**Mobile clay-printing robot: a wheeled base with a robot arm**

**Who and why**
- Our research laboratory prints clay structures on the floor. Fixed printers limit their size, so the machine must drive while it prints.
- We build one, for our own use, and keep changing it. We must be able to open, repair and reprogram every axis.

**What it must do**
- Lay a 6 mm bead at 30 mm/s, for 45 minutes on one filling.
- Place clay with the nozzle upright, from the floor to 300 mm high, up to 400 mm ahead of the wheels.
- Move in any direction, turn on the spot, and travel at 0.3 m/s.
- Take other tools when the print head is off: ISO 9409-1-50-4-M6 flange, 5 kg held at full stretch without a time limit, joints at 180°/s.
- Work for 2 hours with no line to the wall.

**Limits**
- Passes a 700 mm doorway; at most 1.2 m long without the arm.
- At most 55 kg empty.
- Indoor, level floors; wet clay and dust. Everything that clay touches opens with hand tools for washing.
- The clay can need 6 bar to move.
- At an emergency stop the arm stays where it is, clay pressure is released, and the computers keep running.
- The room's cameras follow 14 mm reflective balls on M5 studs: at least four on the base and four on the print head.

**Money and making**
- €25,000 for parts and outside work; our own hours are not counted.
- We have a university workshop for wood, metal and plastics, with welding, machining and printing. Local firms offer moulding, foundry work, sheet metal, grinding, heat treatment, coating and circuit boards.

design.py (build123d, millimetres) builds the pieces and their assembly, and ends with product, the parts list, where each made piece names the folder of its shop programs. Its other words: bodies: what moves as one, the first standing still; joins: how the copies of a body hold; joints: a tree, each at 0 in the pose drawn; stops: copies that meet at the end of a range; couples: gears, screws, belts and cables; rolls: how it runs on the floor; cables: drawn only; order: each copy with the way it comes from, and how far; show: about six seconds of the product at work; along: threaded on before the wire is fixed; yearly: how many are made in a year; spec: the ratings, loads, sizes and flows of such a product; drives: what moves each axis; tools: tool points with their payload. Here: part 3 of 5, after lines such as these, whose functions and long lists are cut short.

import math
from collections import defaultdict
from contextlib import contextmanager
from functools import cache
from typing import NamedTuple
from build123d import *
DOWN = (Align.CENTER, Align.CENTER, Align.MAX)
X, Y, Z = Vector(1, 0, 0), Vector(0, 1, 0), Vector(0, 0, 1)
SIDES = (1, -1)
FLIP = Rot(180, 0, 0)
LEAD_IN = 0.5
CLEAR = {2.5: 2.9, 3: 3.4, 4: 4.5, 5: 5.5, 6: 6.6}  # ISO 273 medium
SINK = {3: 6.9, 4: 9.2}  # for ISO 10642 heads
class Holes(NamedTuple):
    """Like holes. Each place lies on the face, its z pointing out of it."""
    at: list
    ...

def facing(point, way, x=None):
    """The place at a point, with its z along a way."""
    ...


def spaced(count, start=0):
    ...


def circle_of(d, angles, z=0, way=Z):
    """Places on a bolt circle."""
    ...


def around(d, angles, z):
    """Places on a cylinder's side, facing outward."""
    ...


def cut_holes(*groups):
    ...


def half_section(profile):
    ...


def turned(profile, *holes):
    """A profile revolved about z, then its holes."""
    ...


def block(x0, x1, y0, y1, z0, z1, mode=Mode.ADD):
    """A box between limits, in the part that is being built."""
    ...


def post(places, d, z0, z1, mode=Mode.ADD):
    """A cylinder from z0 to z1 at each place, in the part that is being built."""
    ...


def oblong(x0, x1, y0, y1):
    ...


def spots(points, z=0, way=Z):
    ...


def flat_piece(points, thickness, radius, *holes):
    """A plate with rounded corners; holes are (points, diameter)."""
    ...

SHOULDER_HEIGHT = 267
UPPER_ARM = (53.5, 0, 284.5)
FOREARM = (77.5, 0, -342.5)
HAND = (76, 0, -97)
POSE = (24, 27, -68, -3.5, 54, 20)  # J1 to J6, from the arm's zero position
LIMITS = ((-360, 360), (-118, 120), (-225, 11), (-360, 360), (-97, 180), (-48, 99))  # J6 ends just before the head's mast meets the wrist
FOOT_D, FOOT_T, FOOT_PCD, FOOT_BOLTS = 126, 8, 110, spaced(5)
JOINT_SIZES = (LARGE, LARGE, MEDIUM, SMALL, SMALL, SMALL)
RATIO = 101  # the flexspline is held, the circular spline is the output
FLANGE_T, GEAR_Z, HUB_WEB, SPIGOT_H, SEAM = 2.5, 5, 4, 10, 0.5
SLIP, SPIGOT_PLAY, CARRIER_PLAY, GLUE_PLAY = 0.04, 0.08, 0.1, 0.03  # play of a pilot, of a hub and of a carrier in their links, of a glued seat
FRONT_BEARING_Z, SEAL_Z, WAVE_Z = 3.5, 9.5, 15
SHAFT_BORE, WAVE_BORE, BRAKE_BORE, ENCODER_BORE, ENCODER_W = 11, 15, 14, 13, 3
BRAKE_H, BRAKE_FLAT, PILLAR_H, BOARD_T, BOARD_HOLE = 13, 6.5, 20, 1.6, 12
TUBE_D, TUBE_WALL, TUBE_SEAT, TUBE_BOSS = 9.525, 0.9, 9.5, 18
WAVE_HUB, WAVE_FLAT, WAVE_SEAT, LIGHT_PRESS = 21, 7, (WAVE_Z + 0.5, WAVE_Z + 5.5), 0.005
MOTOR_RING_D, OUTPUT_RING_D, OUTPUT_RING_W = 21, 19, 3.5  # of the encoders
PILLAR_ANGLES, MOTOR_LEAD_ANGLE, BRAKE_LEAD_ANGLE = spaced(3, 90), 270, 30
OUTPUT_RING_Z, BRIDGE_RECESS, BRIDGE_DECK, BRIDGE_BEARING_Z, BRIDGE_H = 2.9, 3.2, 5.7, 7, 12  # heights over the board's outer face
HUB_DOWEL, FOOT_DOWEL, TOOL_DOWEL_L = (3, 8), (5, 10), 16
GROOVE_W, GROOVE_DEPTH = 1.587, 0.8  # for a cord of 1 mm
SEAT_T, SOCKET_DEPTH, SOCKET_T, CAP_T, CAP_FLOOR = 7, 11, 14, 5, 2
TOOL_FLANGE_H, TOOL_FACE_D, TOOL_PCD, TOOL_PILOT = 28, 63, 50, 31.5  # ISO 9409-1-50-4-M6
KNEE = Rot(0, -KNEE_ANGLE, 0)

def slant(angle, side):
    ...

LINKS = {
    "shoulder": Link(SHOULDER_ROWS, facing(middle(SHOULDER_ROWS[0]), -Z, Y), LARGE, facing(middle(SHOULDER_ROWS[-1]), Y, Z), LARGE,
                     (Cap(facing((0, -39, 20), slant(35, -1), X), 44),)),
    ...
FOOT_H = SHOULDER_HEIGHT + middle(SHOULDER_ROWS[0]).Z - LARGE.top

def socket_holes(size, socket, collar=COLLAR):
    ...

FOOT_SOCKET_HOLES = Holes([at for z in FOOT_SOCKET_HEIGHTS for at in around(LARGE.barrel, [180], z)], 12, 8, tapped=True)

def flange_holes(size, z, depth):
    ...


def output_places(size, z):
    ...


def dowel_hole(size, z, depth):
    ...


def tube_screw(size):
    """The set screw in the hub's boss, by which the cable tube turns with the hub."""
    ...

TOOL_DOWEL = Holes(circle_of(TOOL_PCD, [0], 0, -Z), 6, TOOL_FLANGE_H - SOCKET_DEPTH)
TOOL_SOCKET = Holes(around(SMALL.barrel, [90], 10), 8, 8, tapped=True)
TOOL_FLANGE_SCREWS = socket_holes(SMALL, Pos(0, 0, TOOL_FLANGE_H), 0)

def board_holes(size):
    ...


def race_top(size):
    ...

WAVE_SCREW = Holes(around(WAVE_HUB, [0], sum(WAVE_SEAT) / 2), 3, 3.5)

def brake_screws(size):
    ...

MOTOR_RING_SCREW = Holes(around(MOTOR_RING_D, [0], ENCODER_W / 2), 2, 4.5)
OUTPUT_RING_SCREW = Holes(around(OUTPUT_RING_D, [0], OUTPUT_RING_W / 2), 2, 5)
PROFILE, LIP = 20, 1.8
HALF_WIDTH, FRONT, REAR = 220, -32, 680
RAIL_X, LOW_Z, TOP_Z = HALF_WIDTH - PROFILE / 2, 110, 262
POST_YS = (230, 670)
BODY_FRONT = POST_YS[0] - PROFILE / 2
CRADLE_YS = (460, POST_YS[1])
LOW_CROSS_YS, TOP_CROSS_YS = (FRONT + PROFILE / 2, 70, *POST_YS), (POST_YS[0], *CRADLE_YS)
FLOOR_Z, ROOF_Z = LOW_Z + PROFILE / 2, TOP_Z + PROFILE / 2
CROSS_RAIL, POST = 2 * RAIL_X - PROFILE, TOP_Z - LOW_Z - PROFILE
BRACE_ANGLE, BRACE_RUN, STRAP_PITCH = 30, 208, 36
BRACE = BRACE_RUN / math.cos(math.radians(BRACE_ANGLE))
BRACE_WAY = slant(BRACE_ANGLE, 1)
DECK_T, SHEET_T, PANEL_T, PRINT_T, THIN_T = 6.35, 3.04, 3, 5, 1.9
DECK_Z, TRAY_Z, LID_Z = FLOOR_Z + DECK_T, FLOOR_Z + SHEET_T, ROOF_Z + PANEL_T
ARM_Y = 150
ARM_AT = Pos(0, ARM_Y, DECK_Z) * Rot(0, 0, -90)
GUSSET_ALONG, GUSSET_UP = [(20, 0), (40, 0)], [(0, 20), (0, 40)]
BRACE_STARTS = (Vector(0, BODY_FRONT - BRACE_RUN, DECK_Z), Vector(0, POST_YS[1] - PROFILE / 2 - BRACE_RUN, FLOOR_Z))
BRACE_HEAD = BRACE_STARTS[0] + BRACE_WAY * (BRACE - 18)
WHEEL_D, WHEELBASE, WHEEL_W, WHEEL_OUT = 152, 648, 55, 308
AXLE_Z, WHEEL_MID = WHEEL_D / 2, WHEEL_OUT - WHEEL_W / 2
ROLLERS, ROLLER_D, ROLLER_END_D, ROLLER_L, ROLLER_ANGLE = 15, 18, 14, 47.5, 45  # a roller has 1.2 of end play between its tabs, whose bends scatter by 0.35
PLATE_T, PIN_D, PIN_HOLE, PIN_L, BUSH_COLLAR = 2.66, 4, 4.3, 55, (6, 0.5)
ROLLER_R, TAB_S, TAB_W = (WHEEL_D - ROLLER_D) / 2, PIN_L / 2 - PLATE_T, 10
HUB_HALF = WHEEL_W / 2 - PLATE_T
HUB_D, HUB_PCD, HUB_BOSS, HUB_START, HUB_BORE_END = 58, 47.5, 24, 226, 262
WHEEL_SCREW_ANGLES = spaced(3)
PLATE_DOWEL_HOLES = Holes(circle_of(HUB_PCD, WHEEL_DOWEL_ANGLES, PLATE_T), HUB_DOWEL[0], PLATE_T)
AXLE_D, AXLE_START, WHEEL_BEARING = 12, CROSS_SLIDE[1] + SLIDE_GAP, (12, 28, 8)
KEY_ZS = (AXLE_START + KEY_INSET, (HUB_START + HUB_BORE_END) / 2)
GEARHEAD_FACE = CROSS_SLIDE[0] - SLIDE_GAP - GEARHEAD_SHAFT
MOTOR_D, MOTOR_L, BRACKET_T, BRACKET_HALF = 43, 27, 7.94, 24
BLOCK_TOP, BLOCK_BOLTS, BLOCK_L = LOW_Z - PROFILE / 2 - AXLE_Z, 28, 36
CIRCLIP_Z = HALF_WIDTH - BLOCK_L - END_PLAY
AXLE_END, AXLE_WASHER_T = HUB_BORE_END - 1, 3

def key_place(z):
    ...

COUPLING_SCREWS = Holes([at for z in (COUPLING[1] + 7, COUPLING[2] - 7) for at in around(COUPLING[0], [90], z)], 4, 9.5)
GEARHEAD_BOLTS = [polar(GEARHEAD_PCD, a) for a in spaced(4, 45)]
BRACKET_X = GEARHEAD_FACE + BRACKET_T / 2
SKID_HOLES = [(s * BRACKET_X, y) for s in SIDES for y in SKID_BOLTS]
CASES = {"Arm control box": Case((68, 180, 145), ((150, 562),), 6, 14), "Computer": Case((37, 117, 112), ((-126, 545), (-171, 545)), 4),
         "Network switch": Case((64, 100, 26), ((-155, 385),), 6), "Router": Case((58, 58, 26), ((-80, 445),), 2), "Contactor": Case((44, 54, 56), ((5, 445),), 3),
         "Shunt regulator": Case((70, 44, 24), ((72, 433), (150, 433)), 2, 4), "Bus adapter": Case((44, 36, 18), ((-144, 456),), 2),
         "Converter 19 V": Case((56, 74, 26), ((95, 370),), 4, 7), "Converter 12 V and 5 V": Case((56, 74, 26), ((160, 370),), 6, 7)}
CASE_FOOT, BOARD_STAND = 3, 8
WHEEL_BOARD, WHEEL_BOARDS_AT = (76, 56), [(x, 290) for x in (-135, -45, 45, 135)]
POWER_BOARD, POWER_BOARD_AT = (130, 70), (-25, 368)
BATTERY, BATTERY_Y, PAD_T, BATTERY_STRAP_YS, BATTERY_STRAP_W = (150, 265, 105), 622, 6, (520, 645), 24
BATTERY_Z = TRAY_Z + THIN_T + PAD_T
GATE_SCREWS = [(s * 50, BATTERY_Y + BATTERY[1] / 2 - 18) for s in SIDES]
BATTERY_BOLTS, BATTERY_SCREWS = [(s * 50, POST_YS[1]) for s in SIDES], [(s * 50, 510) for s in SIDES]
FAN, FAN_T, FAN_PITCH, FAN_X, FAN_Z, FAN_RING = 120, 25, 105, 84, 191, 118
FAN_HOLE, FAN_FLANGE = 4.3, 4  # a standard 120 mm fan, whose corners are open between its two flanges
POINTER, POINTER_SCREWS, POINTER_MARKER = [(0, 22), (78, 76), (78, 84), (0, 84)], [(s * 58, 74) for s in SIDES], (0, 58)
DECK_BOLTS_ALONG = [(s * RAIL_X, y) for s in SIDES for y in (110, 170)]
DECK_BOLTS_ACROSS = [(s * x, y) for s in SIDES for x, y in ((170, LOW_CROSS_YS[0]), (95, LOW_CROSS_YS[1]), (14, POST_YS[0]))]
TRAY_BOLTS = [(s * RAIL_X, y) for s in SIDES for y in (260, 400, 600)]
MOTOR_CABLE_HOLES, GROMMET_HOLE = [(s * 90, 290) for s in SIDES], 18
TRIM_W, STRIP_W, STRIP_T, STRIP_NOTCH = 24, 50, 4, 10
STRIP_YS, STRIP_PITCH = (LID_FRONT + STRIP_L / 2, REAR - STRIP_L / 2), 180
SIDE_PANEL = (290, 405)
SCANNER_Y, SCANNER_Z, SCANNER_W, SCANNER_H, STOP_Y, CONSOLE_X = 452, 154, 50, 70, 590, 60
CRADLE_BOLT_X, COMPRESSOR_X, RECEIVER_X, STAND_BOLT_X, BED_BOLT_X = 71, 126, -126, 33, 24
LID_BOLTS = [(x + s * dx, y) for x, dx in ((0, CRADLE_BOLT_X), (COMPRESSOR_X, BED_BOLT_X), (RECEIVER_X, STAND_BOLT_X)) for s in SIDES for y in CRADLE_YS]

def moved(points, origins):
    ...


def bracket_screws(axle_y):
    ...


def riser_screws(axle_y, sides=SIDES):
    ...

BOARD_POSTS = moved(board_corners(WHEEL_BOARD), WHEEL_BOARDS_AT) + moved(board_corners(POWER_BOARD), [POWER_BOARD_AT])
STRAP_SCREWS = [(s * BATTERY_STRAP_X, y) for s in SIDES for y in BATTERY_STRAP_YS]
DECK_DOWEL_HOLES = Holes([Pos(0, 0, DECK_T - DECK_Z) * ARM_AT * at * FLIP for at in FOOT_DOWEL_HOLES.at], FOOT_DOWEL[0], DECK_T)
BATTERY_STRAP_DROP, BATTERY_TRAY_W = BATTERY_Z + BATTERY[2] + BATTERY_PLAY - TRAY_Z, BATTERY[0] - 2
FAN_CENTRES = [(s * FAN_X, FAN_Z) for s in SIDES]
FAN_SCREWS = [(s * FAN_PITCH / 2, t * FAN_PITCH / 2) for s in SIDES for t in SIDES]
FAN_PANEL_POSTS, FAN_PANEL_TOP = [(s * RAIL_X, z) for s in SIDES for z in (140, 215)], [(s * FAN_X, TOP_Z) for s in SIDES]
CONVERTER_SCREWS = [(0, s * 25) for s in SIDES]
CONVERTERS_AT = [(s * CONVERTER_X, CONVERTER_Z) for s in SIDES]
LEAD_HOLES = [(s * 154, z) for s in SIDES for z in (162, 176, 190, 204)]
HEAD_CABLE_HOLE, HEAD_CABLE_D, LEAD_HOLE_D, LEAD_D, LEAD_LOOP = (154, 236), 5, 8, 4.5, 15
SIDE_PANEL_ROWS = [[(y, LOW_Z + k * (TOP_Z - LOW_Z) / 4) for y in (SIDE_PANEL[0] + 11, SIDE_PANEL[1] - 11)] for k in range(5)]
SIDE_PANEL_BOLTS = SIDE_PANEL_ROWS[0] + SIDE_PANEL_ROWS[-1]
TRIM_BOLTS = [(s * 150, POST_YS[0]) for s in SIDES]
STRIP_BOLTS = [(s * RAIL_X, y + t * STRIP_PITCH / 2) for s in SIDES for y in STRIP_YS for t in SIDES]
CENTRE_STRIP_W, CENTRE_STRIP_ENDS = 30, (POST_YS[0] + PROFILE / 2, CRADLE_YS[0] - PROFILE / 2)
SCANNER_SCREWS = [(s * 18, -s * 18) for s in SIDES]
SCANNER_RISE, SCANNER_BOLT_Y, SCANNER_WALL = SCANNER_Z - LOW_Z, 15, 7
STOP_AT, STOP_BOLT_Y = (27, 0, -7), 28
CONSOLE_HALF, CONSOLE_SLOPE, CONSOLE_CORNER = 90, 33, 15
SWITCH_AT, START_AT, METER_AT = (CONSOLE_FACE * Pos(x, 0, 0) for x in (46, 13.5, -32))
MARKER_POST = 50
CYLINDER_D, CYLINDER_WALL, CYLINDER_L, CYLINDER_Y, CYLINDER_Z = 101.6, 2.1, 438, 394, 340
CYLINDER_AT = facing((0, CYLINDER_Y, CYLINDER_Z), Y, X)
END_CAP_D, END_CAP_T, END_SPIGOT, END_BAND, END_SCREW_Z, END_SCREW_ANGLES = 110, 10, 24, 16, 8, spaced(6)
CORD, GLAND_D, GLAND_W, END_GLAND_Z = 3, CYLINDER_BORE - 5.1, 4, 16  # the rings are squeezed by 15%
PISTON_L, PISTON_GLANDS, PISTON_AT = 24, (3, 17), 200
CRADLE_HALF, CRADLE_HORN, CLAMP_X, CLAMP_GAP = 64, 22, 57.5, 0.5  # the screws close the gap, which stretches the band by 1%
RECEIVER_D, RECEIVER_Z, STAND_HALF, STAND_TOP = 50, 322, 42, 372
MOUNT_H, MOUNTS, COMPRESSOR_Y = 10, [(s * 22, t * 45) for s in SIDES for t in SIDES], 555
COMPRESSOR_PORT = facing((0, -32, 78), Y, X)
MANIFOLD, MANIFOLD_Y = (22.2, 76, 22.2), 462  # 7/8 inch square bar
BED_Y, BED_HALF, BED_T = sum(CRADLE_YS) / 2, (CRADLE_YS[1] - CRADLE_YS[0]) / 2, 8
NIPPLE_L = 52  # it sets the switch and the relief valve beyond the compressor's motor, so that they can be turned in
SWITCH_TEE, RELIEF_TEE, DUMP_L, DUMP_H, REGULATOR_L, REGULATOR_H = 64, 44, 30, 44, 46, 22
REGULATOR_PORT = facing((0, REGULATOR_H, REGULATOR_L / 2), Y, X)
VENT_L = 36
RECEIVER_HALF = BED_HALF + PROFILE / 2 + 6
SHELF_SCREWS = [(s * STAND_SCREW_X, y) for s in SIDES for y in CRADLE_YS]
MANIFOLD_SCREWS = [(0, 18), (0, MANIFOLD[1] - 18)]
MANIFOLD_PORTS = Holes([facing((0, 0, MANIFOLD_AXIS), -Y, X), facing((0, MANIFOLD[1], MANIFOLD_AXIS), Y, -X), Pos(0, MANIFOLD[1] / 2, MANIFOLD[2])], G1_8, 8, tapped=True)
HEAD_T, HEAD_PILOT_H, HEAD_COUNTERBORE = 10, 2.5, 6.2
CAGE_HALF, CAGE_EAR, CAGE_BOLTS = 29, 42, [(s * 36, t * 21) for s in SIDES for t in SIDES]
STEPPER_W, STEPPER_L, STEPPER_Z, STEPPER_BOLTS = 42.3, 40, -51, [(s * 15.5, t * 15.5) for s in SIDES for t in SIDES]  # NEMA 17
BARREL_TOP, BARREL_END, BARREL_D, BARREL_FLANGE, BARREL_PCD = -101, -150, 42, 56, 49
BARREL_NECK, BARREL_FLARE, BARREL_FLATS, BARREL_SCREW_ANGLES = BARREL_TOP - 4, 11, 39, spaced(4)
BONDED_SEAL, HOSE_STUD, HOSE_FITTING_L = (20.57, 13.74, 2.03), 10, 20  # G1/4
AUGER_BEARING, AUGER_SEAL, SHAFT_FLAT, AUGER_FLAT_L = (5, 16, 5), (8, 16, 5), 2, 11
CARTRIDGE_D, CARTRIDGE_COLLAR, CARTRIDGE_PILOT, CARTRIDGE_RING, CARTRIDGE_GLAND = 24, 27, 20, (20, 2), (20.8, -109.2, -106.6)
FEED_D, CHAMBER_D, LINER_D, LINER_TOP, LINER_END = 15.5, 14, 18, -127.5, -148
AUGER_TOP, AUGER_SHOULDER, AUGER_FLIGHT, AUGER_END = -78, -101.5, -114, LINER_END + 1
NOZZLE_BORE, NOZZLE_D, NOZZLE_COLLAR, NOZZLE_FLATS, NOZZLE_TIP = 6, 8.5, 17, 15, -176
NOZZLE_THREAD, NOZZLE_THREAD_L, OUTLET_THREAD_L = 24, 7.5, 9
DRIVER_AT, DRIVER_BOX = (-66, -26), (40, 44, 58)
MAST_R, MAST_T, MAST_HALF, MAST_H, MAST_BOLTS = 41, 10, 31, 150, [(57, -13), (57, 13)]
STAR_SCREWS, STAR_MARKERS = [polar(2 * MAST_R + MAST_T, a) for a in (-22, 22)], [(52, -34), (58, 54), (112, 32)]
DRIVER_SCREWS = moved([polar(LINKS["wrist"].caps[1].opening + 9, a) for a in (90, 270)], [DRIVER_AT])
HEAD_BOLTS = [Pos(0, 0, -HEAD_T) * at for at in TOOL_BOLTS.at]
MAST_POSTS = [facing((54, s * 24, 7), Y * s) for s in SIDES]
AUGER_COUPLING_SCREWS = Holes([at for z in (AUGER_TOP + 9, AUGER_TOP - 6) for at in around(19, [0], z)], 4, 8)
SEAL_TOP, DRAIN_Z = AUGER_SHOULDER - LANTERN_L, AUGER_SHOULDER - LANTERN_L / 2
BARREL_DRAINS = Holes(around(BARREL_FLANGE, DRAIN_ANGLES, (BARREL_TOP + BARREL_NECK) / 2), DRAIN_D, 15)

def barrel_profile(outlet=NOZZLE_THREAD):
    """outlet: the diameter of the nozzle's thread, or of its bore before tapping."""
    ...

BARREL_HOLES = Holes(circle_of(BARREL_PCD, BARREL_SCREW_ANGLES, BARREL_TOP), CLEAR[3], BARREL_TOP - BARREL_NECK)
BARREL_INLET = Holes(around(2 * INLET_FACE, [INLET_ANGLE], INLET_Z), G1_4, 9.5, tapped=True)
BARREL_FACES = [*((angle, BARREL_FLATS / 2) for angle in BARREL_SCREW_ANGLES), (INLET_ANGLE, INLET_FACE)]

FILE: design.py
def make_barrel():
    with BuildPart() as barrel:
        revolve(half_section(barrel_profile()), Axis.Z)
        for angle, face in BARREL_FACES:
            with Locations(Rot(0, 0, angle)):
                block(face, BARREL_FLANGE, -BARREL_FLANGE, BARREL_FLANGE, BARREL_END, BARREL_NECK, Mode.SUBTRACT)
        cut_holes(BARREL_HOLES, BARREL_INLET, BARREL_DRAINS)
    return barrel.part


# The auger pumps in a sleeve that takes the wear. The nozzle clamps it against a step of the barrel, which seals both its ends
LINER_PROFILE = [(CHAMBER_D, LINER_END), (LINER_D - SLIP, LINER_END), (LINER_D - SLIP, LINER_TOP, 0.2), (CHAMBER_D, LINER_TOP, LEAD_IN)]


def make_barrel_liner():
    return turned(LINER_PROFILE)


NOZZLE_TOP, NOZZLE_SEAT = BARREL_END + NOZZLE_THREAD_L, LINER_D + 0.2
NOZZLE_PROFILE = [(NOZZLE_BORE, NOZZLE_TIP), (NOZZLE_D, NOZZLE_TIP, LEAD_IN), (NOZZLE_D, BARREL_END - 4), (NOZZLE_COLLAR, BARREL_END - 4, LEAD_IN), (NOZZLE_COLLAR, BARREL_END),
                  (NOZZLE_THREAD, BARREL_END), (NOZZLE_THREAD, NOZZLE_TOP, 0.7), (NOZZLE_SEAT, NOZZLE_TOP, 0.3), (NOZZLE_SEAT, LINER_END),
                  (CHAMBER_D, LINER_END), (NOZZLE_BORE, LINER_END - (CHAMBER_D - NOZZLE_BORE) / 2)]


def make_nozzle():
    with BuildPart() as nozzle:
        revolve(half_section(NOZZLE_PROFILE), Axis.Z)
        for s in SIDES:
            block(s * NOZZLE_FLATS / 2, s * NOZZLE_COLLAR, -NOZZLE_COLLAR, NOZZLE_COLLAR, NOZZLE_TIP, BARREL_END, Mode.SUBTRACT)
    return nozzle.part


DRIVER_THREADS = Holes(spots(DRIVER_SCREWS, -HEAD_T), 3, 6)


def make_stepper_driver():
    with BuildPart() as case:
        with Locations((*DRIVER_AT, -HEAD_T)):
            Box(*DRIVER_BOX, align=DOWN)
        fillet(case.edges().filter_by(Axis.Z), 6)
        cut_holes(DRIVER_THREADS)
    return case.part


def make_marker_mast():
    with BuildPart() as mast:
        with BuildSketch():
            Circle(MAST_R + MAST_T)
            Polygon(*oblong(28, 70, -MAST_HALF, MAST_HALF), align=None, mode=Mode.INTERSECT)
        extrude(amount=MAST_H)
        block(40, 63, -24, 24, 0, 14)
        post([Pos()], 2 * MAST_R, 0, MAST_H, Mode.SUBTRACT)
        cut_holes(Holes(spots(MAST_BOLTS, 14), CLEAR[4], 14), Holes(spots(STAR_SCREWS, MAST_H), 3.1, 12), Holes(MAST_POSTS, 6, 7))
    return mast.part


def make_marker_star():
    points = [(41, -26), (50, -50), (62, -36), (68, 2), (134, 34), (76, 38), (60, 74), (41, 36)]
    return flat_piece(points, PRINT_T + 1, 5, (STAR_SCREWS, CLEAR[4]), (STAR_MARKERS, 6))


# ---------------------------------------------------------------- places, bodies and joins, in the order of assembly
# Screws that join metal to metal are set with medium-strength threadlocker, but for those of the end caps and the auger, which are undone for
# each filling and washing. Pipe threads for air take sealant, glued seats retaining compound.
PLACES, BODIES, ORDER = defaultdict(list), defaultdict(list, base=[]), [[]]
JOINS, JOINTS, COUPLES, DRIVES, WHEELS = [], [], [], [], []


def point(at, *local):
    return [round(v, 3) for v in (at * Pos(*local)).position]


def way_of(at, way=Z):
    return (at * Pos(way)).position - at.position


def copy(piece, at, body):
    PLACES[piece].append(at)
    BODIES[body].append(f"{piece}-{len(PLACES[piece])}")
    return BODIES[body][-1]


def step(copies, way, travel, **words):
    ORDER[-1].append({"put": copies, "from": list(way), "travel": travel, **words} if ORDER[-1] else {"put": copies})
    return copies


def fit(piece, at, body="base", way=None, travel=60, **words):
    """Puts one copy in its place; it comes along its own z unless a way is given."""
    return step([copy(piece, at, body)], way_of(at) if way is None else way, travel, **words)[0]


def fit_all(piece, places, body="base", travel=20):
    """Puts copies along their own z; those that are parallel share a step."""
    batches = defaultdict(list)
    for at in places:
        batches[tuple(round(v, 6) + 0 for v in way_of(at))].append(copy(piece, at, body))
    return [name for way, names in batches.items() for name in step(names, way, travel)]


def fit_unit(parts, at, way=None, travel=60):
    """Puts the (piece, body) parts of a bought unit."""
    return step([copy(piece, at, body) for piece, body in parts], way_of(at) if way is None else way, travel)


def screws(kind, d, length, places, body="base"):
    return fit_all(f"{kind} screw {'' if kind == 'Tapping' else 'M'}{d}x{length}", places, body, length + 2)


def set_screws(at, holes, length, tip, body):
    """Radial set screws, whose tips stand that far from the axis."""
    sunk = math.hypot(holes.at[0].position.X, holes.at[0].position.Y) - tip
    fit_all(f"Set screw M{holes.d}x{length}", [at * hole * Pos(0, 0, length - sunk) for hole in holes.at], body, sunk + 3)


def bearing(name, at, inner, outer, way=None, travel=60):
    return fit_unit([(f"{name} inner ring", inner), (f"{name} outer ring", outer)], at, way, travel)


def join(how, *pairs):
    JOINS.extend([a, b, how] for a, b in pairs)


def clinch_nuts(sheet, places):
    join("press", *((name, sheet) for name in fit_all("Clinch nut", places, travel=8)))


def inserts(size, host, places, body="base"):
    join("press", *((name, host) for name in fit_all(f"Insert {size}", places, body, 8)))


def hinge(name, on, at, way=Z, **words):
    JOINTS.append({"name": name, "type": "hinge", "on": on, "moves": words.pop("moves", name), "at": point(at, 0, 0, 0), "axis": list(way_of(at, way)), **words})


@contextmanager
def aside(name, way, travel):
    """What is fitted inside this block is built aside, and then put in as one."""
    ORDER.append([])
    yield
    steps = ORDER.pop()
    ORDER[-1] += [{"group": name, "steps": steps}, {"put": ["@" + name], "from": list(way), "travel": travel}]


def slot_nuts(slots):
    """A slot is a place on a profile's face, x along its groove. The nut is pushed in and turned a quarter, and its spring keeps it there."""
    for at in slots:
        fit("Slot nut", at * Pos(0, 0, -LIP), travel=7, turn={"at": point(at, 0, 0, 0), "axis": list(way_of(at)), "angle": 90})


def slot_screws(slots, grip):
    screws("Button", 5, min((8, 10, 12, 16), key=lambda length: abs(length - grip - 5)), [at * Pos(0, 0, grip) for at in slots])


def bolt_on(piece, at, slots, grip):
    slot_nuts(slots)
    name = fit(piece, at, way=way_of(slots[0]))
    slot_screws(slots, grip)
    return name


def top_slots(points, z, along):
    return [facing((x, y, z), Z, along) for x, y in points]


def side_slots(side, points, along):
    return [facing((side * HALF_WIDTH, y, z), X * side, along) for y, z in points]


def on_side(side, y, z, thickness, along=Y, up=Z):
    """The place of a flat piece against the frame's side, its x along and its y up."""
    normal = along.cross(up).normalized()
    return facing((side * (HALF_WIDTH + (thickness if normal.X * side < 0 else 0)), y, z), normal, along)


def front_places(points, y, way=-Y, along=X):
    return [facing((x, y, z), way, along) for x, z in points]


def rail_ladder(rail, start, z, cross_ys):
    fit(rail, facing((RAIL_X, start, z), Y, X), way=Z)
    for y in cross_ys:
        fit("Cross rail", facing((-CROSS_RAIL / 2, y, z), X, Y), way=Z)
    fit(rail, facing((-RAIL_X, start, z), Y, X), way=Z)


def build_chassis():
    rail_ladder("Side rail", FRONT, LOW_Z, LOW_CROSS_YS)
    screws("Button", 5, 30, [at for s in SIDES for at in side_slots(s, [(y, LOW_Z) for y in LOW_CROSS_YS[:2]], Y)])
    bolt_on("Deck", Pos(0, 0, FLOOR_Z), top_slots(DECK_BOLTS_ALONG, FLOOR_Z, Y) + top_slots(DECK_BOLTS_ACROSS, FLOOR_Z, X), DECK_T)
    slot_nuts(top_slots(BATTERY_BOLTS, FLOOR_Z, X) + top_slots(TRAY_BOLTS, FLOOR_Z, Y))
    with aside("tray", Z, 30):
        clinch_nuts(fit("Tray", Pos(0, 0, FLOOR_Z)), spots(STRAP_SCREWS + BATTERY_SCREWS, FLOOR_Z, -Z))
    slot_screws(top_slots(TRAY_BOLTS, FLOOR_Z, Y), SHEET_T)


def fit_gusset(piece, side, y, z, back, up):
    """Screws a gusset to its rail and to the cross rail's end, and gives the slots by which it will hold its post."""
    bolt_on(piece, on_side(side, y, z, SHEET_T, Y * back, Z * up), side_slots(side, [(y + back * u, z) for u, _ in GUSSET_ALONG], Y), SHEET_T)
    screws("Button", 5, 35, [at * Pos(0, 0, SHEET_T) for at in side_slots(side, [(y, z)], Y)])
    return side_slots(side, [(y, z + up * v) for _, v in GUSSET_UP], Z)


def fit_brace(side, start, way, straps, ears=()):
    """A brace takes its straps on the bench. A strap is its place on the brace, its place on the frame and the way of the slot there."""
    on_frame = [at for _, b, along in straps for at in side_slots(side, [(b.Y, b.Z)], along)]
    under_ears = side_slots(side, [(p.Y, p.Z) for p in ears], BRACE_WAY)
    slot_nuts(on_frame)
    with aside(f"brace {len(PLACES['Brace']) + 1}", way, 60):
        fit("Brace", facing(start + X * (side * RAIL_X), BRACE_WAY, BRACE_WAY.cross(X)))
        slot_nuts(under_ears)
        for a, b, _ in straps:
            bolt_on("Brace strap", on_side(side, a.Y, a.Z, SHEET_T, b - a, X.cross(b - a)), side_slots(side, [(a.Y, a.Z)], BRACE_WAY), SHEET_T)
    slot_screws(on_frame + under_ears, SHEET_T)


def build_upper_frame():
    """Each post, the top frame and each brace is screwed fast as soon as it is placed."""
    for s in SIDES:
        for y, back in zip(POST_YS, SIDES):
            slots = fit_gusset("Gusset", s, y, LOW_Z, back, 1)
            with aside(f"post {len(PLACES['Post']) + 1}", Z, 60):
                fit("Post", Pos(s * RAIL_X, y, FLOOR_Z))
                slot_nuts(slots)
            slot_screws(slots, SHEET_T)
    on_posts = [at for s in SIDES for _, v in GUSSET_UP
                for at in (*side_slots(s, [(POST_YS[0], TOP_Z - v)], Z), *front_places([(s * RAIL_X, TOP_Z - v)], REAR, Y, Z))]
    slot_nuts(on_posts)
    with aside("top frame", Z, 60):
        rail_ladder("Top rail", BODY_FRONT, TOP_Z, TOP_CROSS_YS)
        screws("Button", 5, 30, [at for s in SIDES for at in side_slots(s, [(y, TOP_Z) for y in CRADLE_YS], Y)])
        slots = [facing((0, y, TOP_Z), Y * s, X) for y, s in zip(CENTRE_STRIP_ENDS, SIDES)]
        slot_nuts(slots)
        fit("Centre strip", Pos(0, sum(CENTRE_STRIP_ENDS) / 2, TOP_Z))
        slot_screws(slots, PRINT_T)
        for s in SIDES:
            fit_gusset("Head gusset", s, POST_YS[0], TOP_Z, 1, -1)
            slots = front_places([(s * (RAIL_X - u), TOP_Z) for u, _ in GUSSET_ALONG], REAR, Y)
            bolt_on("Rear gusset", facing((s * RAIL_X, REAR + SHEET_T * (s > 0), TOP_Z), -Y * s, -X * s), slots, SHEET_T)
    slot_screws(on_posts, SHEET_T)
    build_fan_panel()
    feet, head = [start + BRACE_WAY * run for start, run in zip(BRACE_STARTS, (28, 45))], BRACE_STARTS[1] + BRACE_WAY * (BRACE - 28)
    straps = [(a, Vector(0, a.Y - math.sqrt(STRAP_PITCH ** 2 - (a.Z - LOW_Z) ** 2) * lean, LOW_Z), Y) for a, lean in zip(feet, SIDES)]
    straps.append((head, Vector(0, POST_YS[1], head.Z + math.sqrt(STRAP_PITCH ** 2 - (POST_YS[1] - head.Y) ** 2)), Z))
    for s in SIDES:
        fit_brace(s, BRACE_STARTS[0], Z, straps[:1], [BRACE_HEAD])
        fit_brace(s, BRACE_STARTS[1], X * s, straps[1:])


def build_wheel_drive(name, side, y):
    at, out = facing((0, y, AXLE_Z), X * side, -Z), X * side
    slots = [facing((side * RAIL_X, y + s * BLOCK_BOLTS, AXLE_Z + BLOCK_TOP), -Z, Y) for s in SIDES]
    slot_nuts(slots)
    with aside(name + " axle", -Z, 30):
        housing = fit("Bearing block", facing((side * (HALF_WIDTH - BLOCK_L), y, AXLE_Z), out, Y * side))
        rings = [bearing("Wheel bearing", at * Pos(0, 0, HALF_WIDTH - depth), name, "base", way) for depth, way in ((WHEEL_BEARING[2], out), (BLOCK_L, -out))]
        axle = fit("Axle", at, name, travel=70)
        fit("Circlip", at * Pos(0, 0, CIRCLIP_Z - 1), name, -out)
        fit_all("Key", [at * key_place(z) for z in KEY_ZS], name)
    slot_screws(slots, PRINT_T)
    screws("Button", 6, 16, spots(riser_screws(y, [side]), TRAY_Z if y else DECK_Z))
    join("press", *((inner, axle) for inner, _ in rings))
    join("glue", *((outer, housing) for _, outer in rings))
    fit("Coupling", at, name, -out, 22)
    with aside(name + " drive", -out, 20):
        back = -1 if y else 1
        fit("Motor bracket", facing((side * BRACKET_X - back * BRACKET_T / 2, y, AXLE_Z), X * back, Y * back))
        case, _, shaft = fit_unit([("Gearhead", "base"), ("Wheel motor", "base"), ("Gearhead shaft", name)], at, -out)
        screws("Button", 4, 16, [at * p for p in spots(GEARHEAD_BOLTS, GEARHEAD_FACE + BRACKET_T)])
    ORDER[-1][-1]["path"] = [list(-out * 20), [0, 0, -60]]
    screws("Button", 4, 10 if y else 12, [p for p in spots(bracket_screws(y), TRAY_Z if y else DECK_Z) if p.position.X * side > 0])
    set_screws(at, COUPLING_SCREWS, 6, AXLE_D / 2, name)
    hinge(name, "base", at * Pos(0, 0, RAIL_X), Z * side)
    DRIVES.append({"joint": name, "by": [case, shaft], "rated": 7.5, "peak": 13, "speed": 362, "brake": False})


def build_wheel(name, side, y):
    """The rollers form an X seen from above and a diamond on the floor, so each wheel turns the base with a lever of 427."""
    at, out, hand = facing((0, y, AXLE_Z), X * side, -Z), X * side, side * (-1 if y else 1)
    centre, plate, rollers = at * Pos(0, 0, WHEEL_MID), "Right hand wheel plate" if hand > 0 else "Left hand wheel plate", []
    with aside(name, out, 45):
        hub = fit("Wheel hub", at, name)
        for face in (centre * Pos(0, 0, HUB_HALF), centre * FLIP * Pos(0, 0, HUB_HALF)):
            join("press", *((dowel, hub) for dowel in fit_all("Hub dowel", [face * p * Pos(0, 0, -HUB_DOWEL[1]) for p in PLATE_DOWEL_HOLES.at[:2]], name)))
            fit(plate, face, name)
            screws("Button", 4, 8, [face * p for p in circle_of(HUB_PCD, WHEEL_SCREW_ANGLES, PLATE_T)], name)
        for k, turn in enumerate(spaced(ROLLERS), 1):
            pin = centre * Rot(0, 0, turn) * facing((ROLLER_R, 0, 0), slant(ROLLER_ANGLE, hand), X)
            rollers.append(fit("Roller", pin, f"{name} roller {k}", way_of(pin, X), 25))
            fit("Roller pin", pin * Pos(0, 0, PIN_L / 2), name, travel=PIN_L + 7)
            fit("Lock nut", pin * FLIP * Pos(0, 0, PIN_L / 2), name, travel=12)
            hinge(f"{name} roller {k}", name, pin)
    fit("Axle washer", at * Pos(0, 0, HUB_BORE_END), name)
    screws("Button", 5, 12, [at * Pos(0, 0, HUB_BORE_END + AXLE_WASHER_T)], name)
    WHEELS.append([name, *rollers])


def build_electrics():
    join("snap", *((grommet, "Tray-1") for grommet in fit_all("Grommet", spots(MOTOR_CABLE_HOLES, TRAY_Z))))
    fit_all("Board standoff", spots(BOARD_POSTS, TRAY_Z))
    fit_all("Wheel driver board", spots(WHEEL_BOARDS_AT, TRAY_Z + BOARD_STAND))
    fit("Power board", Pos(*POWER_BOARD_AT, TRAY_Z + BOARD_STAND))
    screws("Button", 3, 6, spots(BOARD_POSTS, TRAY_Z + BOARD_STAND + BOARD_T))
    for name, case in CASES.items():
        fit_all(name, spots(case.at, TRAY_Z))
    screws("Button", 4, 8, spots([p for case in CASES.values() for p in moved(case.feet, case.at)], FLOOR_Z, -Z))
    with aside("battery tray", Z, 30):
        clinch_nuts(fit("Battery tray", Pos(0, BATTERY_Y, TRAY_Z) * Rot(0, 0, -90)), spots(GATE_SCREWS, TRAY_Z + THIN_T))
    slot_screws(top_slots(BATTERY_BOLTS, FLOOR_Z, X), SHEET_T + THIN_T)
    screws("Button", 4, 8, spots(BATTERY_SCREWS, TRAY_Z + THIN_T))
    join("glue", (fit("Battery pad", Pos(0, BATTERY_Y, TRAY_Z + THIN_T)), "Battery tray-1"))
    fit_all("Battery strap", [Pos(0, y, TRAY_Z + BATTERY_STRAP_DROP) for y in BATTERY_STRAP_YS])
    screws("Button", 4, 8, spots(STRAP_SCREWS, TRAY_Z + THIN_T))

def load_battery():
    fit("Battery", Pos(0, BATTERY_Y, BATTERY_Z), way=Y, travel=BATTERY[1] + 5)
    fit("Battery gate", Pos(0, BATTERY_Y, TRAY_Z - THIN_T) * Rot(0, 0, 90), way=Y, travel=40)
    screws("Button", 4, 6, spots(GATE_SCREWS, TRAY_Z - THIN_T, -Z))


def build_fan_panel():
    face = BODY_FRONT - PANEL_T
    slots = front_places(FAN_PANEL_POSTS, BODY_FRONT, along=Z) + front_places(FAN_PANEL_TOP, BODY_FRONT)
    slot_nuts(slots)
    with aside("fan panel", -Y, 35):
        panel = fit("Fan panel", facing((0, BODY_FRONT, 0), -Y, X))
        join("snap", *((grommet, panel) for grommet in fit_all("Lead grommet", front_places(LEAD_HOLES, face))))
        fit_all("Cable gland", front_places([HEAD_CABLE_HOLE], face))
        fit_all("Gland nut", front_places([HEAD_CABLE_HOLE], BODY_FRONT, Y))
        for name, at in zip(("left fan", "right fan"), front_places(FAN_CENTRES, BODY_FRONT)):
            frame, _, rotor = fit_unit([("Fan frame", "base"), ("Fan light ring", "base"), ("Fan rotor", name)], at, Y)
            hinge(name, "base", at * Pos(0, 0, -12))
            DRIVES.append({"joint": name, "by": [frame, rotor], "rated": 0.01, "peak": 0.02, "speed": 9000, "brake": False})
            screws("Button", 4, 16, [at * p for p in spots(FAN_SCREWS, PANEL_T)])
            for p in spots(FAN_SCREWS, -FAN_FLANGE, -Z):
                fit("Fan nut", at * p, travel=10, path=[[0, 10, 0], [0, 0, math.copysign(15, p.position.Y)], [0, FAN_T, 0]])
        fit_all("Converter 24 V", front_places(CONVERTERS_AT, face))
        screws("Button", 4, 10, front_places(moved(CONVERTER_SCREWS, CONVERTERS_AT), BODY_FRONT, Y))
    slot_screws(slots, PANEL_T)


def build_trim():
    for y in (0, WHEELBASE):
        fit("Skid plate", Pos(0, y, AXLE_Z - BRACKET_HALF - 2 - SHEET_T), way=-Z, travel=20)
        screws("Button", 4, 10, spots(moved(SKID_HOLES, [(0, y)]), AXLE_Z - BRACKET_HALF - 2 - SHEET_T, -Z))
    for s in SIDES:
        outward = Rot(0, 0, 90 - 90 * s)
        slots, middle_row = side_slots(s, SIDE_PANEL_BOLTS, Y), side_slots(s, SIDE_PANEL_ROWS[2], Y)
        slot_nuts(slots)
        with aside(f"side panel {len(PLACES['Side panel']) + 1}", X * s, 40):
            fit("Side panel", on_side(s, 0, 0, PANEL_T))
            screws("Button", 5, 10, [at * Pos(0, 0, PANEL_T) for at in middle_row])
            fit_all("Panel nut", [at * FLIP for at in middle_row])
        slot_screws(slots, PANEL_T)
        at, slots = Pos(s * HALF_WIDTH, SCANNER_Y, LOW_Z) * outward, side_slots(s, [(SCANNER_Y + t * SCANNER_BOLT_Y, LOW_Z) for t in SIDES], Y)
        slot_nuts(slots)
        with aside(f"scanner {len(PLACES['Laser scanner']) + 1}", X * s, 40):
            fit("Scanner bracket", at)
            fit("Laser scanner", at * Pos(0, 0, SCANNER_RISE))
            screws("Button", 3, 12, [at * p for p in spots(SCANNER_SCREWS, SCANNER_RISE - SCANNER_WALL, -Z)])
        slot_screws(slots, SCANNER_WALL)
        on_braces = [start + BRACE_WAY * run for start, run in zip(BRACE_STARTS, (160, 185))]
        slots = side_slots(s, [(p.Y, p.Z) for p in on_braces], BRACE_WAY) + side_slots(s, [(SIDE_PANEL[1] + 10, z) for z in (LOW_Z, TOP_Z)], Y)
        nose = front_places([(s * 190, LOW_Z)], FRONT)
        slot_nuts(slots + nose)
        fit_all("Marker post", slots)
        fit_all("Marker", [at * Pos(0, 0, MARKER_POST) for at in slots] + nose)
    at, slots = Pos(HALF_WIDTH, STOP_Y, TOP_Z), side_slots(1, [(STOP_Y + s * STOP_BOLT_Y, TOP_Z) for s in SIDES], Y)
    slot_nuts(slots)
    with aside("stop button", X, 80):
        fit("Stop bracket", at)
        fit("Stop button", at * Pos(STOP_AT))
        fit("Stop contacts", at * Pos(STOP_AT), way=-Z, travel=15)
    slot_screws(slots, PRINT_T)
    at = Pos(CONSOLE_X, REAR, TOP_Z)
    console = bolt_on("Console", at, front_places([(CONSOLE_X + s * (CONSOLE_HALF - 8), TOP_Z) for s in SIDES], REAR, Y), PRINT_T)
    join("snap", *((fit(piece, at * place), console) for piece, place in (("Main switch", SWITCH_AT), ("Start button", START_AT), ("Battery meter", METER_AT))))


def build_lid():
    slot_nuts(top_slots(STRIP_BOLTS, ROOF_Z, Y) + top_slots(LID_BOLTS + TRIM_BOLTS, ROOF_Z, X))
    fit("Lid", Pos(0, 0, ROOF_Z))
    fit("Hatch", Pos(0, 0, ROOF_Z))
    fit("Front trim", Pos(0, 0, LID_Z))
    fit_all("Edge strip", [Pos(s * RAIL_X, y, LID_Z) * Rot(0, 0, 90 - 90 * s) for s in SIDES for y in STRIP_YS])
    slot_screws(top_slots(STRIP_BOLTS + TRIM_BOLTS, ROOF_Z, Y), PANEL_T + STRIP_T)
    pointer, top = fit("Pointer plate", Pos(0, 0, DECK_Z)), DECK_Z + PRINT_T + 1
    screws("Button", 4, 12, spots(POINTER_SCREWS, top))
    inserts("M5", pointer, spots([POINTER_MARKER], top))
    fit_all("Marker", spots([POINTER_MARKER], top))


def arm_frames():
    shifts = ((0, 0, SHOULDER_HEIGHT), (0, 0, 0), UPPER_ARM, FOREARM, (0, 0, 0), HAND)
    frames = [ARM_AT]
    for shift, axis, angle in zip(shifts, ARM_AXES, POSE):
        frames.append(frames[-1] * Pos(shift) * Rot(*(axis * angle)))
    return frames


ARM_AXES = (Z, Y, Y, -Z, Y, -Z)
ARM_BODIES = ("base", *LINKS, "head")
FRAMES = dict(zip(ARM_BODIES, arm_frames()))
LINK_AT = {**FRAMES, "elbow": FRAMES["elbow"] * KNEE}
SEATS = [ARM_AT * Pos(0, 0, FOOT_H), *(LINK_AT[name] * link.seat for name, link in LINKS.items())]
SOCKETS = [*(LINK_AT[name] * link.socket for name, link in LINKS.items()), FRAMES["head"] * Pos(0, 0, TOOL_FLANGE_H)]
COVERS = {"shoulder": ["Shoulder cover"], "upper arm": ["Upper arm lower cover", "Upper arm top cover"], "elbow": ["Elbow cover"],
          "forearm": ["Forearm cover"], "wrist": ["Wrist cover", "Orange cap"]}
BOARD_FACES = [seat * Pos(0, 0, size.board_z - BOARD_T) * FLIP for seat, size in zip(SEATS, JOINT_SIZES)]
# The gears' rated torque is that for their full life at 2000 rpm. Averaged over a cycle they allow 64, 51 and 14 N m, and the controller keeps them there:
# 5 kg at full reach (68 N m at J2, 35 at J3) for 80% of a cycle at most, 4.4 kg without limit.
GEAR_TORQUES = {20: (52, 107), 17: (31, 70), 14: (10, 36)}  # N m, rated and repeated peak
MOTOR_TORQUES, GEAR_EFFICIENCY = {20: 1.25, 17: 0.5, 14: 0.25}, 0.7  # N m without pause: 88, 35 and 17 at the joints, and 2.8 times that briefly
TORQUE_CONSTANT = 0.06  # N m/A of all three windings: 180 degrees a second are 317 rad/s and 19 V of back EMF


def peak_current(size):
    """The phase current that gives the gear's peak torque."""
    return GEAR_TORQUES[size.gear][1] / (RATIO * GEAR_EFFICIENCY * TORQUE_CONSTANT)


def fit_encoder_ring(piece, at, screw, bore, body):
    fit(piece, at, body, way_of(at, -Z))
    set_screws(at, screw, 4, (bore - GLUE_PLAY) / 2, body)


def build_joint(k):
    """Hub, wave generator and encoder rings sit on set screws, and the bridge's bearing on low-strength compound, so a drive comes apart again.
    The bridge centres itself on the tube before its screws are tightened. What run-out the ring keeps is mapped against the motor's encoder."""
    name, size, seat, on, moves = f"J{k + 1}", JOINT_SIZES[k], SEATS[k], ARM_BODIES[k], ARM_BODIES[k + 1]
    kind, spins, out = size.name.capitalize(), name + " rotor", way_of(seat)
    output, back, face = SOCKETS[k] * FLIP * Pos(0, 0, -size.top), seat * Pos(0, 0, size.board_z) * FLIP, BOARD_FACES[k]
    with aside(name + " drive", out, 70):
        carrier = fit(f"{kind} motor carrier", seat, on)
        rear = bearing("Rear bearing", seat * Pos(0, 0, size.rear_bearing_z), spins, on)
        stator, _ = fit_unit([(f"{kind} stator", on), (f"{kind} windings", on)], seat)
        with aside(spins, out, 60):
            shaft = fit(f"{kind} rotor shaft", seat, spins)
            rotor = fit(f"{kind} rotor", seat, spins, -out)
        with aside(name + " bearing plate", out, 40):
            plate = fit(f"{kind} bearing plate", seat, on)
            front = bearing("Front bearing", seat * Pos(0, 0, FRONT_BEARING_Z), spins, on, -out)
            seal = fit("Shaft seal", seat * Pos(0, 0, SEAL_Z), on)
            fit(f"{kind} gear seal", seat * Pos(0, 0, GEAR_Z - GROOVE_DEPTH / 2), on)
        fit_unit([(f"{kind} brake", on), (f"{kind} brake disc", spins)], seat, -out)
        screws("Cap", 2.5, 18, [seat * at for at in brake_screws(size)], on)
        fit_encoder_ring("Motor encoder ring", seat * Pos(0, 0, size.shaft_end), MOTOR_RING_SCREW, ENCODER_BORE, spins)
        wave = fit(f"{kind} wave generator", seat, spins)
        set_screws(seat, WAVE_SCREW, 4, WAVE_FLAT, spins)
        gear = [copy(f"{kind} {part}", seat, on) for part in ("flexspline", "outer race", "output seal")]
        gear += [copy(f"{kind} {part}", output, moves) for part in ("inner race", "circular spline")]
        step(gear, out, 40)
        steady = bearing("Tube bearing", seat * Pos(0, 0, size.output_z - 5), moves, spins)
        tube = fit(f"{kind} cable tube", output, moves, travel=100)
        fit_all("Pillar", [seat * at for at in circle_of(size.pillar_pcd, PILLAR_ANGLES, size.carrier_end, -Z)], on)
        with aside(name + " board", -out, 20):
            board = fit(f"{kind} joint board", back, on)
            heads = fit("Motor encoder head", back * FLIP, on), fit("Output encoder head", face, on)
        fit_encoder_ring("Output encoder ring", output * Pos(0, 0, size.board_z - BOARD_T - OUTPUT_RING_Z - OUTPUT_RING_W), OUTPUT_RING_SCREW, TUBE_SEAT, moves)
        with aside(name + " bridge", -out, 20):
            bridge = fit(f"{kind} bearing bridge", face, on)
            tail = bearing("Tube bearing", face * Pos(0, 0, BRIDGE_BEARING_Z), moves, on, out, 15)
        screws("Cap", 2.5, 10, [face * at for at in spots(board_holes(size), BRIDGE_RECESS)], on)
    screws("Cap", 3, size.flange_screw, [seat * at for at in flange_holes(size, race_top(size), 0).at], on)
    with aside(name + " hub", out, 60):
        hub = fit("Wrist output hub" if moves == "wrist" else f"{kind} output hub", output, moves)
        dowel = fit("Hub dowel", output * dowel_hole(size, size.top - HUB_DOWEL[1], 0).at[0], moves, travel=20)
    screws("Cap", 3, 16, [output * at for at in output_places(size, size.top)], moves)
    set_screws(output, tube_screw(size), 4, (TUBE_SEAT - GLUE_PLAY) / 2, moves)
    join("glue", (stator, carrier), (rotor, shaft), (rear[1], carrier), (front[1], plate), (steady[0], tube), (tail[0], tube))
    join("press", (rear[0], shaft), (front[0], shaft), (seal, plate), (steady[1], wave), (tail[1], bridge), (dowel, hub))
    join("solder", *((head, board) for head in heads))
    sense = 1 if out.dot(way_of(FRAMES[moves], ARM_AXES[k])) > 0 else -1
    JOINTS.append({"name": name, "type": "hinge", "on": on, "moves": moves, "at": point(seat, 0, 0, GEAR_Z + 7.5), "axis": list(out * sense),
                   "range": [limit - POSE[k] for limit in LIMITS[k]]})
    hinge(spins, on, seat, Z * sense)
    COUPLES.append({"follows": spins, "drive": name, "ratio": RATIO, "between": [wave, gear[-1]], "unit": True})
    DRIVES.append({"joint": name, "by": [stator, rotor], "rated": GEAR_TORQUES[size.gear][0], "peak": GEAR_TORQUES[size.gear][1], "speed": 180, "brake": True})


def sunk_screws(at, holes, body):
    screws("Countersunk", 3, 8, [at * hole * Pos(0, 0, (2.24 * 3 - SINK[3]) / 2) for hole in holes.at], body)


def build_arm():
    power, bus = (ARM_AT * at for at in FOOT_SOCKET_HOLES.at)
    join("press", *((dowel, "Deck-1") for dowel in fit_all("Foot dowel", [Pos(0, 0, FLOOR_Z - DECK_T) * at for at in DECK_DOWEL_HOLES.at])))
    with aside("foot", Z, 40):
        fit("Foot", ARM_AT)
        fit("Foot socket", power, travel=20)
        fit("Bus socket", bus, travel=20)
    screws("Cap", 5, 14, [ARM_AT * at for at in circle_of(FOOT_PCD, FOOT_BOLTS, FOOT_T)])
    for plug, socket in (("Foot plug", power), ("Bus plug", bus)):
        fit(plug, socket, travel=50, path=[[0, 50, 0], [0, 0, 50], [50, 0, 0], [0, 0, 100]])
    for k, (name, link) in enumerate(LINKS.items()):
        build_joint(k)
        fit(name.capitalize(), LINK_AT[name], name, way_of(SEATS[k]), 20)
        sunk_screws(LINK_AT[name], socket_holes(link.socket_size, link.socket), name)
    build_joint(5)
    join("snap", (fit("Blanking plug", facing((0, ARM_Y, FLOOR_Z), -Z), travel=20), "Deck-1"))
    for name, link in LINKS.items():
        for piece, cap in zip(COVERS[name], link.caps):
            fit(piece, LINK_AT[name] * cap.at, name, travel=15)
            screws("Button", 3, 6, [LINK_AT[name] * cap.at * at * Pos(0, 0, CAP_FLOOR) for at in cap.screws], name)
    at = FRAMES["head"]
    flange = fit("Tool flange", at, "head", way_of(at, -Z))
    sunk_screws(at, TOOL_FLANGE_SCREWS, "head")
    fit("Tool socket", at * TOOL_SOCKET.at[0], "head", travel=10)
    join("press", (fit("Dowel", at * TOOL_DOWEL.at[0] * Pos(0, 0, -TOOL_DOWEL_L / 2), "head"), flange))


def fit_hose_fitting(port, body="base"):
    fit("Bonded seal", port, body)
    fit("Hose fitting", port * Pos(0, 0, BONDED_SEAL[2]), body)


def build_head():
    at, body = FRAMES["head"], "head"
    down = way_of(at, -Z)

    def there(places):
        return [at * p for p in places]

    with aside("head plate", down, 200):
        fit("Head plate", at, body)
        fit("Stepper driver", at, body, down)
        fit("Orange cap", at * Pos(*DRIVER_AT) * Rot(0, 0, 90), body)
        screws("Cap", 3, 16, there(spots(DRIVER_SCREWS, CAP_FLOOR)), body)
        mast = fit("Marker mast", at, body)
        fit_all("Mast washer", there(spots(MAST_BOLTS, 14)), body)
        screws("Cap", 4, 20, there(spots(MAST_BOLTS, 14 + 0.8)), body)
        star = fit("Marker star", at * Pos(0, 0, MAST_H), body)
        screws("Tapping", 3.9, 16, there(spots(STAR_SCREWS, MAST_H + PRINT_T + 1)), body)
        markers = there(spots(STAR_MARKERS, MAST_H + PRINT_T + 1))
        inserts("M5", star, markers, body)
        inserts("M5", mast, there(MAST_POSTS), body)
        fit_all("Marker post", there(MAST_POSTS), body)
        fit_all("Marker", markers + there(p * Pos(0, 0, MARKER_POST) for p in MAST_POSTS), body)
    screws("Cap", 6, 12, [at * p * Pos(0, 0, -HEAD_COUNTERBORE) for p in HEAD_BOLTS], body)
    with aside("extruder", down, 20):
        cage = fit("Motor cage", at, body)
        inserts("M3", cage, there(circle_of(BARREL_PCD, BARREL_SCREW_ANGLES, BARREL_TOP, -Z)), body)
        with aside("auger motor", -down, 90):
            motor = fit_unit([("Stepper", body), ("Stepper shaft", "auger")], at)
            fit("Auger coupling", at, "auger", down)
        screws("Cap", 3, 8, there(spots(STEPPER_BOLTS, STEPPER_Z - PRINT_T, -Z)), body)
        with aside("auger cartridge", down, 30):
            cartridge = fit("Auger cartridge", at, body)
            for z in (AUGER_SHOULDER + AUGER_BEARING[2], AUGER_SHOULDER):
                bearing("Auger bearing", at * Pos(0, 0, z), "auger", body, down)
            fit("Lantern ring", at, body, down)
            seal = fit("Auger seal", at * Pos(0, 0, SEAL_TOP) * FLIP, body, down)
            fit("Cartridge seal", at * Pos(0, 0, sum(CARTRIDGE_GLAND[1:]) / 2), body, down, 10)
        fit("Auger", at, "auger", down)
        set_screws(at, AUGER_COUPLING_SCREWS, 6, SHAFT_FLAT, "auger")
        with aside("barrel", down, 50):
            fit("Barrel", at, body)
            fit("Barrel liner", at, body, down)
            fit("Nozzle", at, body, down)
        screws("Cap", 3, 8, there(circle_of(BARREL_PCD, BARREL_SCREW_ANGLES, BARREL_NECK, -Z)), body)
    fit_all("Button screw M4x12", there(spots(CAGE_BOLTS, -HEAD_T - PRINT_T, -Z)), body, 160)
    fit_hose_fitting(at * BARREL_INLET.at[0], body)
    join("press", (seal, cartridge))
    hinge("auger", body, at * Pos(0, 0, BARREL_TOP))
    DRIVES.append({"joint": "auger", "by": motor, "rated": 0.3, "peak": 0.42, "speed": 1800, "brake": False})  # 0.36 cm3 a turn: a 6 mm bead at 30 mm/s takes 142 rpm


CYLINDER_ENDS = (CYLINDER_AT, CYLINDER_AT * Pos(0, 0, CYLINDER_L) * FLIP)
CLAY_PORT, AIR_PORT = (end * Pos(0, 0, -END_CAP_T) * FLIP for end in CYLINDER_ENDS)
COMPRESSOR_AT = Pos(COMPRESSOR_X, COMPRESSOR_Y, LID_Z + BED_T + MOUNT_H)
MANIFOLD_AT = Pos(RECEIVER_X, MANIFOLD_Y + 8, STAND_TOP + PRINT_T)
DUMP_AT, PRESSURE_SWITCH_AT = MANIFOLD_AT * MANIFOLD_PORTS.at[1], COMPRESSOR_AT * COMPRESSOR_PORT * Pos(0, 0, NIPPLE_L)
REGULATOR_AT = DUMP_AT * Pos(0, 0, DUMP_L)
AIR_FITTINGS = [PRESSURE_SWITCH_AT * Pos(0, 0, SWITCH_TEE + RELIEF_TEE), *(facing((RECEIVER_X, BED_Y + s * RECEIVER_HALF, RECEIVER_Z), Y * s) for s in SIDES),
                MANIFOLD_AT * MANIFOLD_PORTS.at[0], REGULATOR_AT * Pos(0, 0, REGULATOR_L), AIR_PORT * Pos(0, 0, VENT_L)]


def build_clay_supply():
    cradles = [facing((0, y, CYLINDER_Z), -Y, X) for y in CRADLE_YS]
    for at in cradles:
        inserts("M4", fit("Cradle", at, way=Z), [at * facing((s * CLAMP_X, CRADLE_HORN, 0), Y) for s in SIDES])
    bed = fit("Compressor bed", Pos(COMPRESSOR_X, BED_Y, LID_Z))
    with aside("air receiver", Z, 30):
        fit("Air receiver", facing((RECEIVER_X, BED_Y, RECEIVER_Z), Y))
        for s, y in zip(SIDES, CRADLE_YS):
            fit("Receiver stand", facing((RECEIVER_X, y, RECEIVER_Z), Y * s, -X * s), way=-Y * s)
    slot_screws(top_slots(LID_BOLTS, ROOF_Z, X), PANEL_T + BED_T)
    mounts = [COMPRESSOR_AT * at for at in spots(MOUNTS, -MOUNT_H)]
    inserts("M4", bed, mounts)
    fit_all("Rubber mount", mounts)
    fit("Compressor", COMPRESSOR_AT)
    screws("Button", 4, 8, [COMPRESSOR_AT * at for at in spots(MOUNTS, 3)])
    fit("Extension nipple", COMPRESSOR_AT * COMPRESSOR_PORT, travel=10)
    fit("Pressure switch", PRESSURE_SWITCH_AT, travel=10)
    fit("Relief valve", PRESSURE_SWITCH_AT * Pos(0, 0, SWITCH_TEE) * Rot(0, 0, -90), travel=10)
    with aside("regulator shelf", Z, 30):
        fit("Regulator shelf", Pos(RECEIVER_X, 0, STAND_TOP))
        with aside("regulator", Z, 30):
            fit("Manifold", MANIFOLD_AT)
            fit("Dump valve", DUMP_AT)
            fit("Regulator", REGULATOR_AT)
        screws("Button", 4, 10, [MANIFOLD_AT * at for at in spots(MANIFOLD_SCREWS, -PRINT_T, -Z)])
    screws("Tapping", 3.9, 16, spots(moved(SHELF_SCREWS, [(RECEIVER_X, 0)]), STAND_TOP + PRINT_T))
    for at in (MANIFOLD_AT * MANIFOLD_PORTS.at[2], REGULATOR_AT * REGULATOR_PORT):
        join("crimp", fit_unit([("Gauge", "base"), ("Gauge bezel", "base")], at))
    with aside("clay cylinder", Z, 90):
        fit("Clay cylinder", CYLINDER_AT)
        with aside("piston", -Y, PISTON_AT + 40):
            fit("Piston", CYLINDER_AT * Pos(0, 0, PISTON_AT), "piston")
            for z, way in zip(PISTON_GLANDS, (-Y, Y)):
                fit("Cylinder seal", CYLINDER_AT * Pos(0, 0, PISTON_AT + z + GLAND_W / 2), "piston", way, 10)
        for name, end in zip(("front cap", "rear cap"), CYLINDER_ENDS):
            fit("End band", end, way=way_of(end, -Z))
            with aside(name, way_of(end, -Z), 40):
                fit("End cap", end)
                fit("Cylinder seal", end * Pos(0, 0, END_GLAND_Z + GLAND_W / 2), travel=10)
            screws("Button", 5, 12, [end * at for at in around(END_CAP_D, END_SCREW_ANGLES, END_SCREW_Z)])
        fit_hose_fitting(CLAY_PORT)
        fit("Vent valve", AIR_PORT)
    for at in cradles:
        fit("Cylinder clamp", at, way=Z)
        screws("Button", 4, 12, [at * facing((s * CLAMP_X, CRADLE_HORN + CLAMP_GAP + PRINT_T, 0), Y) for s in SIDES])
    fit_all("Air fitting", AIR_FITTINGS, travel=10)
    JOINTS.append({"name": "piston", "type": "slide", "on": "base", "moves": "piston", "at": point(CYLINDER_AT, 0, 0, PISTON_AT), "axis": [0, 1, 0],
                   "range": PISTON_RANGE, "holds_by": "load"})


PISTON_RANGE = [END_SPIGOT - PISTON_AT, CYLINDER_L - END_SPIGOT - PISTON_L - PISTON_AT]
CORNERS = (("front left wheel", 1, 0), ("front right wheel", -1, 0), ("rear left wheel", 1, WHEELBASE), ("rear right wheel", -1, WHEELBASE))
build_chassis()
for corner in CORNERS:
    build_wheel_drive(*corner)
build_electrics()
build_upper_frame()
build_trim()
for corner in CORNERS:
    build_wheel(*corner)
build_arm()
build_head()
build_lid()
build_clay_supply()
load_battery()

# ---------------------------------------------------------------- cables and hoses
# 48 V, 30 A   battery > main switch (battery meter) > power board; its fuses feed the 19 V and the 12 V and 5 V converter, and the contactor's coil
# 48 V, 20 A   power board > contactor > both 24 V converters. The coil hangs on the stop button's first contact (its second is at the control box),
#              then on the start button or the contactor's own holding contact: after a stop the drives stay dead until start is pressed
# 24 V, 20 A   converter at +x > arm control box (shunt regulator) > foot plug > joint boards J1 to J6; J6's board > fuse of 1.5 A > tool socket
# 24 V, 20 A   converter at -x > power board (shunt regulator) > four wheel driver boards, stepper driver, pressure switch > compressor,
#              and the dump valve, which shuts off the receiver and vents the clay cylinder when this rail is dead
# 19 V, 8 A    converter > two computers, which feed and read the two laser scanners and the bus adapter by USB
# 12 V, 2 A    converter > two fans with their light rings;  5 V, 5 A   converter > network switch, router
# RS-485       control box > bus plug > joint boards, one after the other;  bus adapter > power board > wheel driver boards, stepper driver
# The shunt regulators burn what the motors give back in braking, and hold both 24 V rails under 27 V.
# The arm's supply runs in 2.5 mm2 and so bears the whole 20 A. Its cores are soldered through each board, insulated down to the pad, and meet those of the
# next board in a keyed in-line plug for 26 A. Crimped contacts and bus plugs pass the cable tubes, the plug's housing goes on after that,
# and each harness is long enough for its drive to be connected in front of its seat.
# Each board draws through a fast fuse of its own, 10 A at J1 and J2 and 8 A beyond, which the supply's 20 A open within 5 s. Its drive keeps the supply
# current within the fuse's rating, and within three quarters of it on average. The control box slows a move that would take more than that, or than
# 20 A in all, and switches the arm off when a board reports a fault or falls silent.
# Each joint board drives its motor and its brake, and carries the heads of both encoders. It limits the phase current to what gives the gear's peak
# torque: 25 A at J1 and J2 (12.3 A rated) and 16.5 A at J3 (sockets for 15 A, 30 A briefly; 1.5 mm2), 8.5 A at J4 to J6 (sockets for 8.5 A; 0.75 mm2).
# Each wheel driver board drives its motor, with 6 A at most, by one cable and reads its Hall sensors by another.
CABLES = []
BEND, LOOSE_BEND = 3.4, 7  # radius in cable diameters
STEPPER_LOOPS = ((-2, 48), (2, 34))  # the leads of its two coils hang behind the driver: side, reach
SOCKET_H, BRAKE_SOCKET_H = 9, 6
TOOL_OUTLET = (19.5, -1)  # on the small joint board
WHEEL_SOCKETS = {"supply": (0, 20), "motor": (0, -20), "sensors": (20, -20)}
POWER_SOCKETS = {**{f"wheel {k + 1}": (-49 + 12 * k, -26) for k in range(4)}, "auxiliary converter": (13, -26), "arm converter": (25, -26),
                 "19 V converter": (38, -26), "12 V converter": (50, -26), "24 V": (-45, 22), "head": (-25, 26), "compressor": (-13, 26),
                 "contactor": (27, 26), "battery": (49, 22), "shunt regulator": (-56, 14), "dump valve": (-60, 4), "bus": (-60, -16),
                 "stop": (60, 18), "start": (60, 9), "hold": (60, 0), "coil": (60, -9)}
BLACK_CABLE, GREY_CABLE, RED_CABLE, BLUE_CABLE = "black rubber", "#6c6e72 plastic", "#d8402a plastic", "#2a4fa0 plastic"


def along(at, distance):
    return at.position + way_of(at) * distance


def node(body, spot, way):
    return [body, [round(v, 2) for v in spot], [round(v, 4) for v in way.normalized()]]
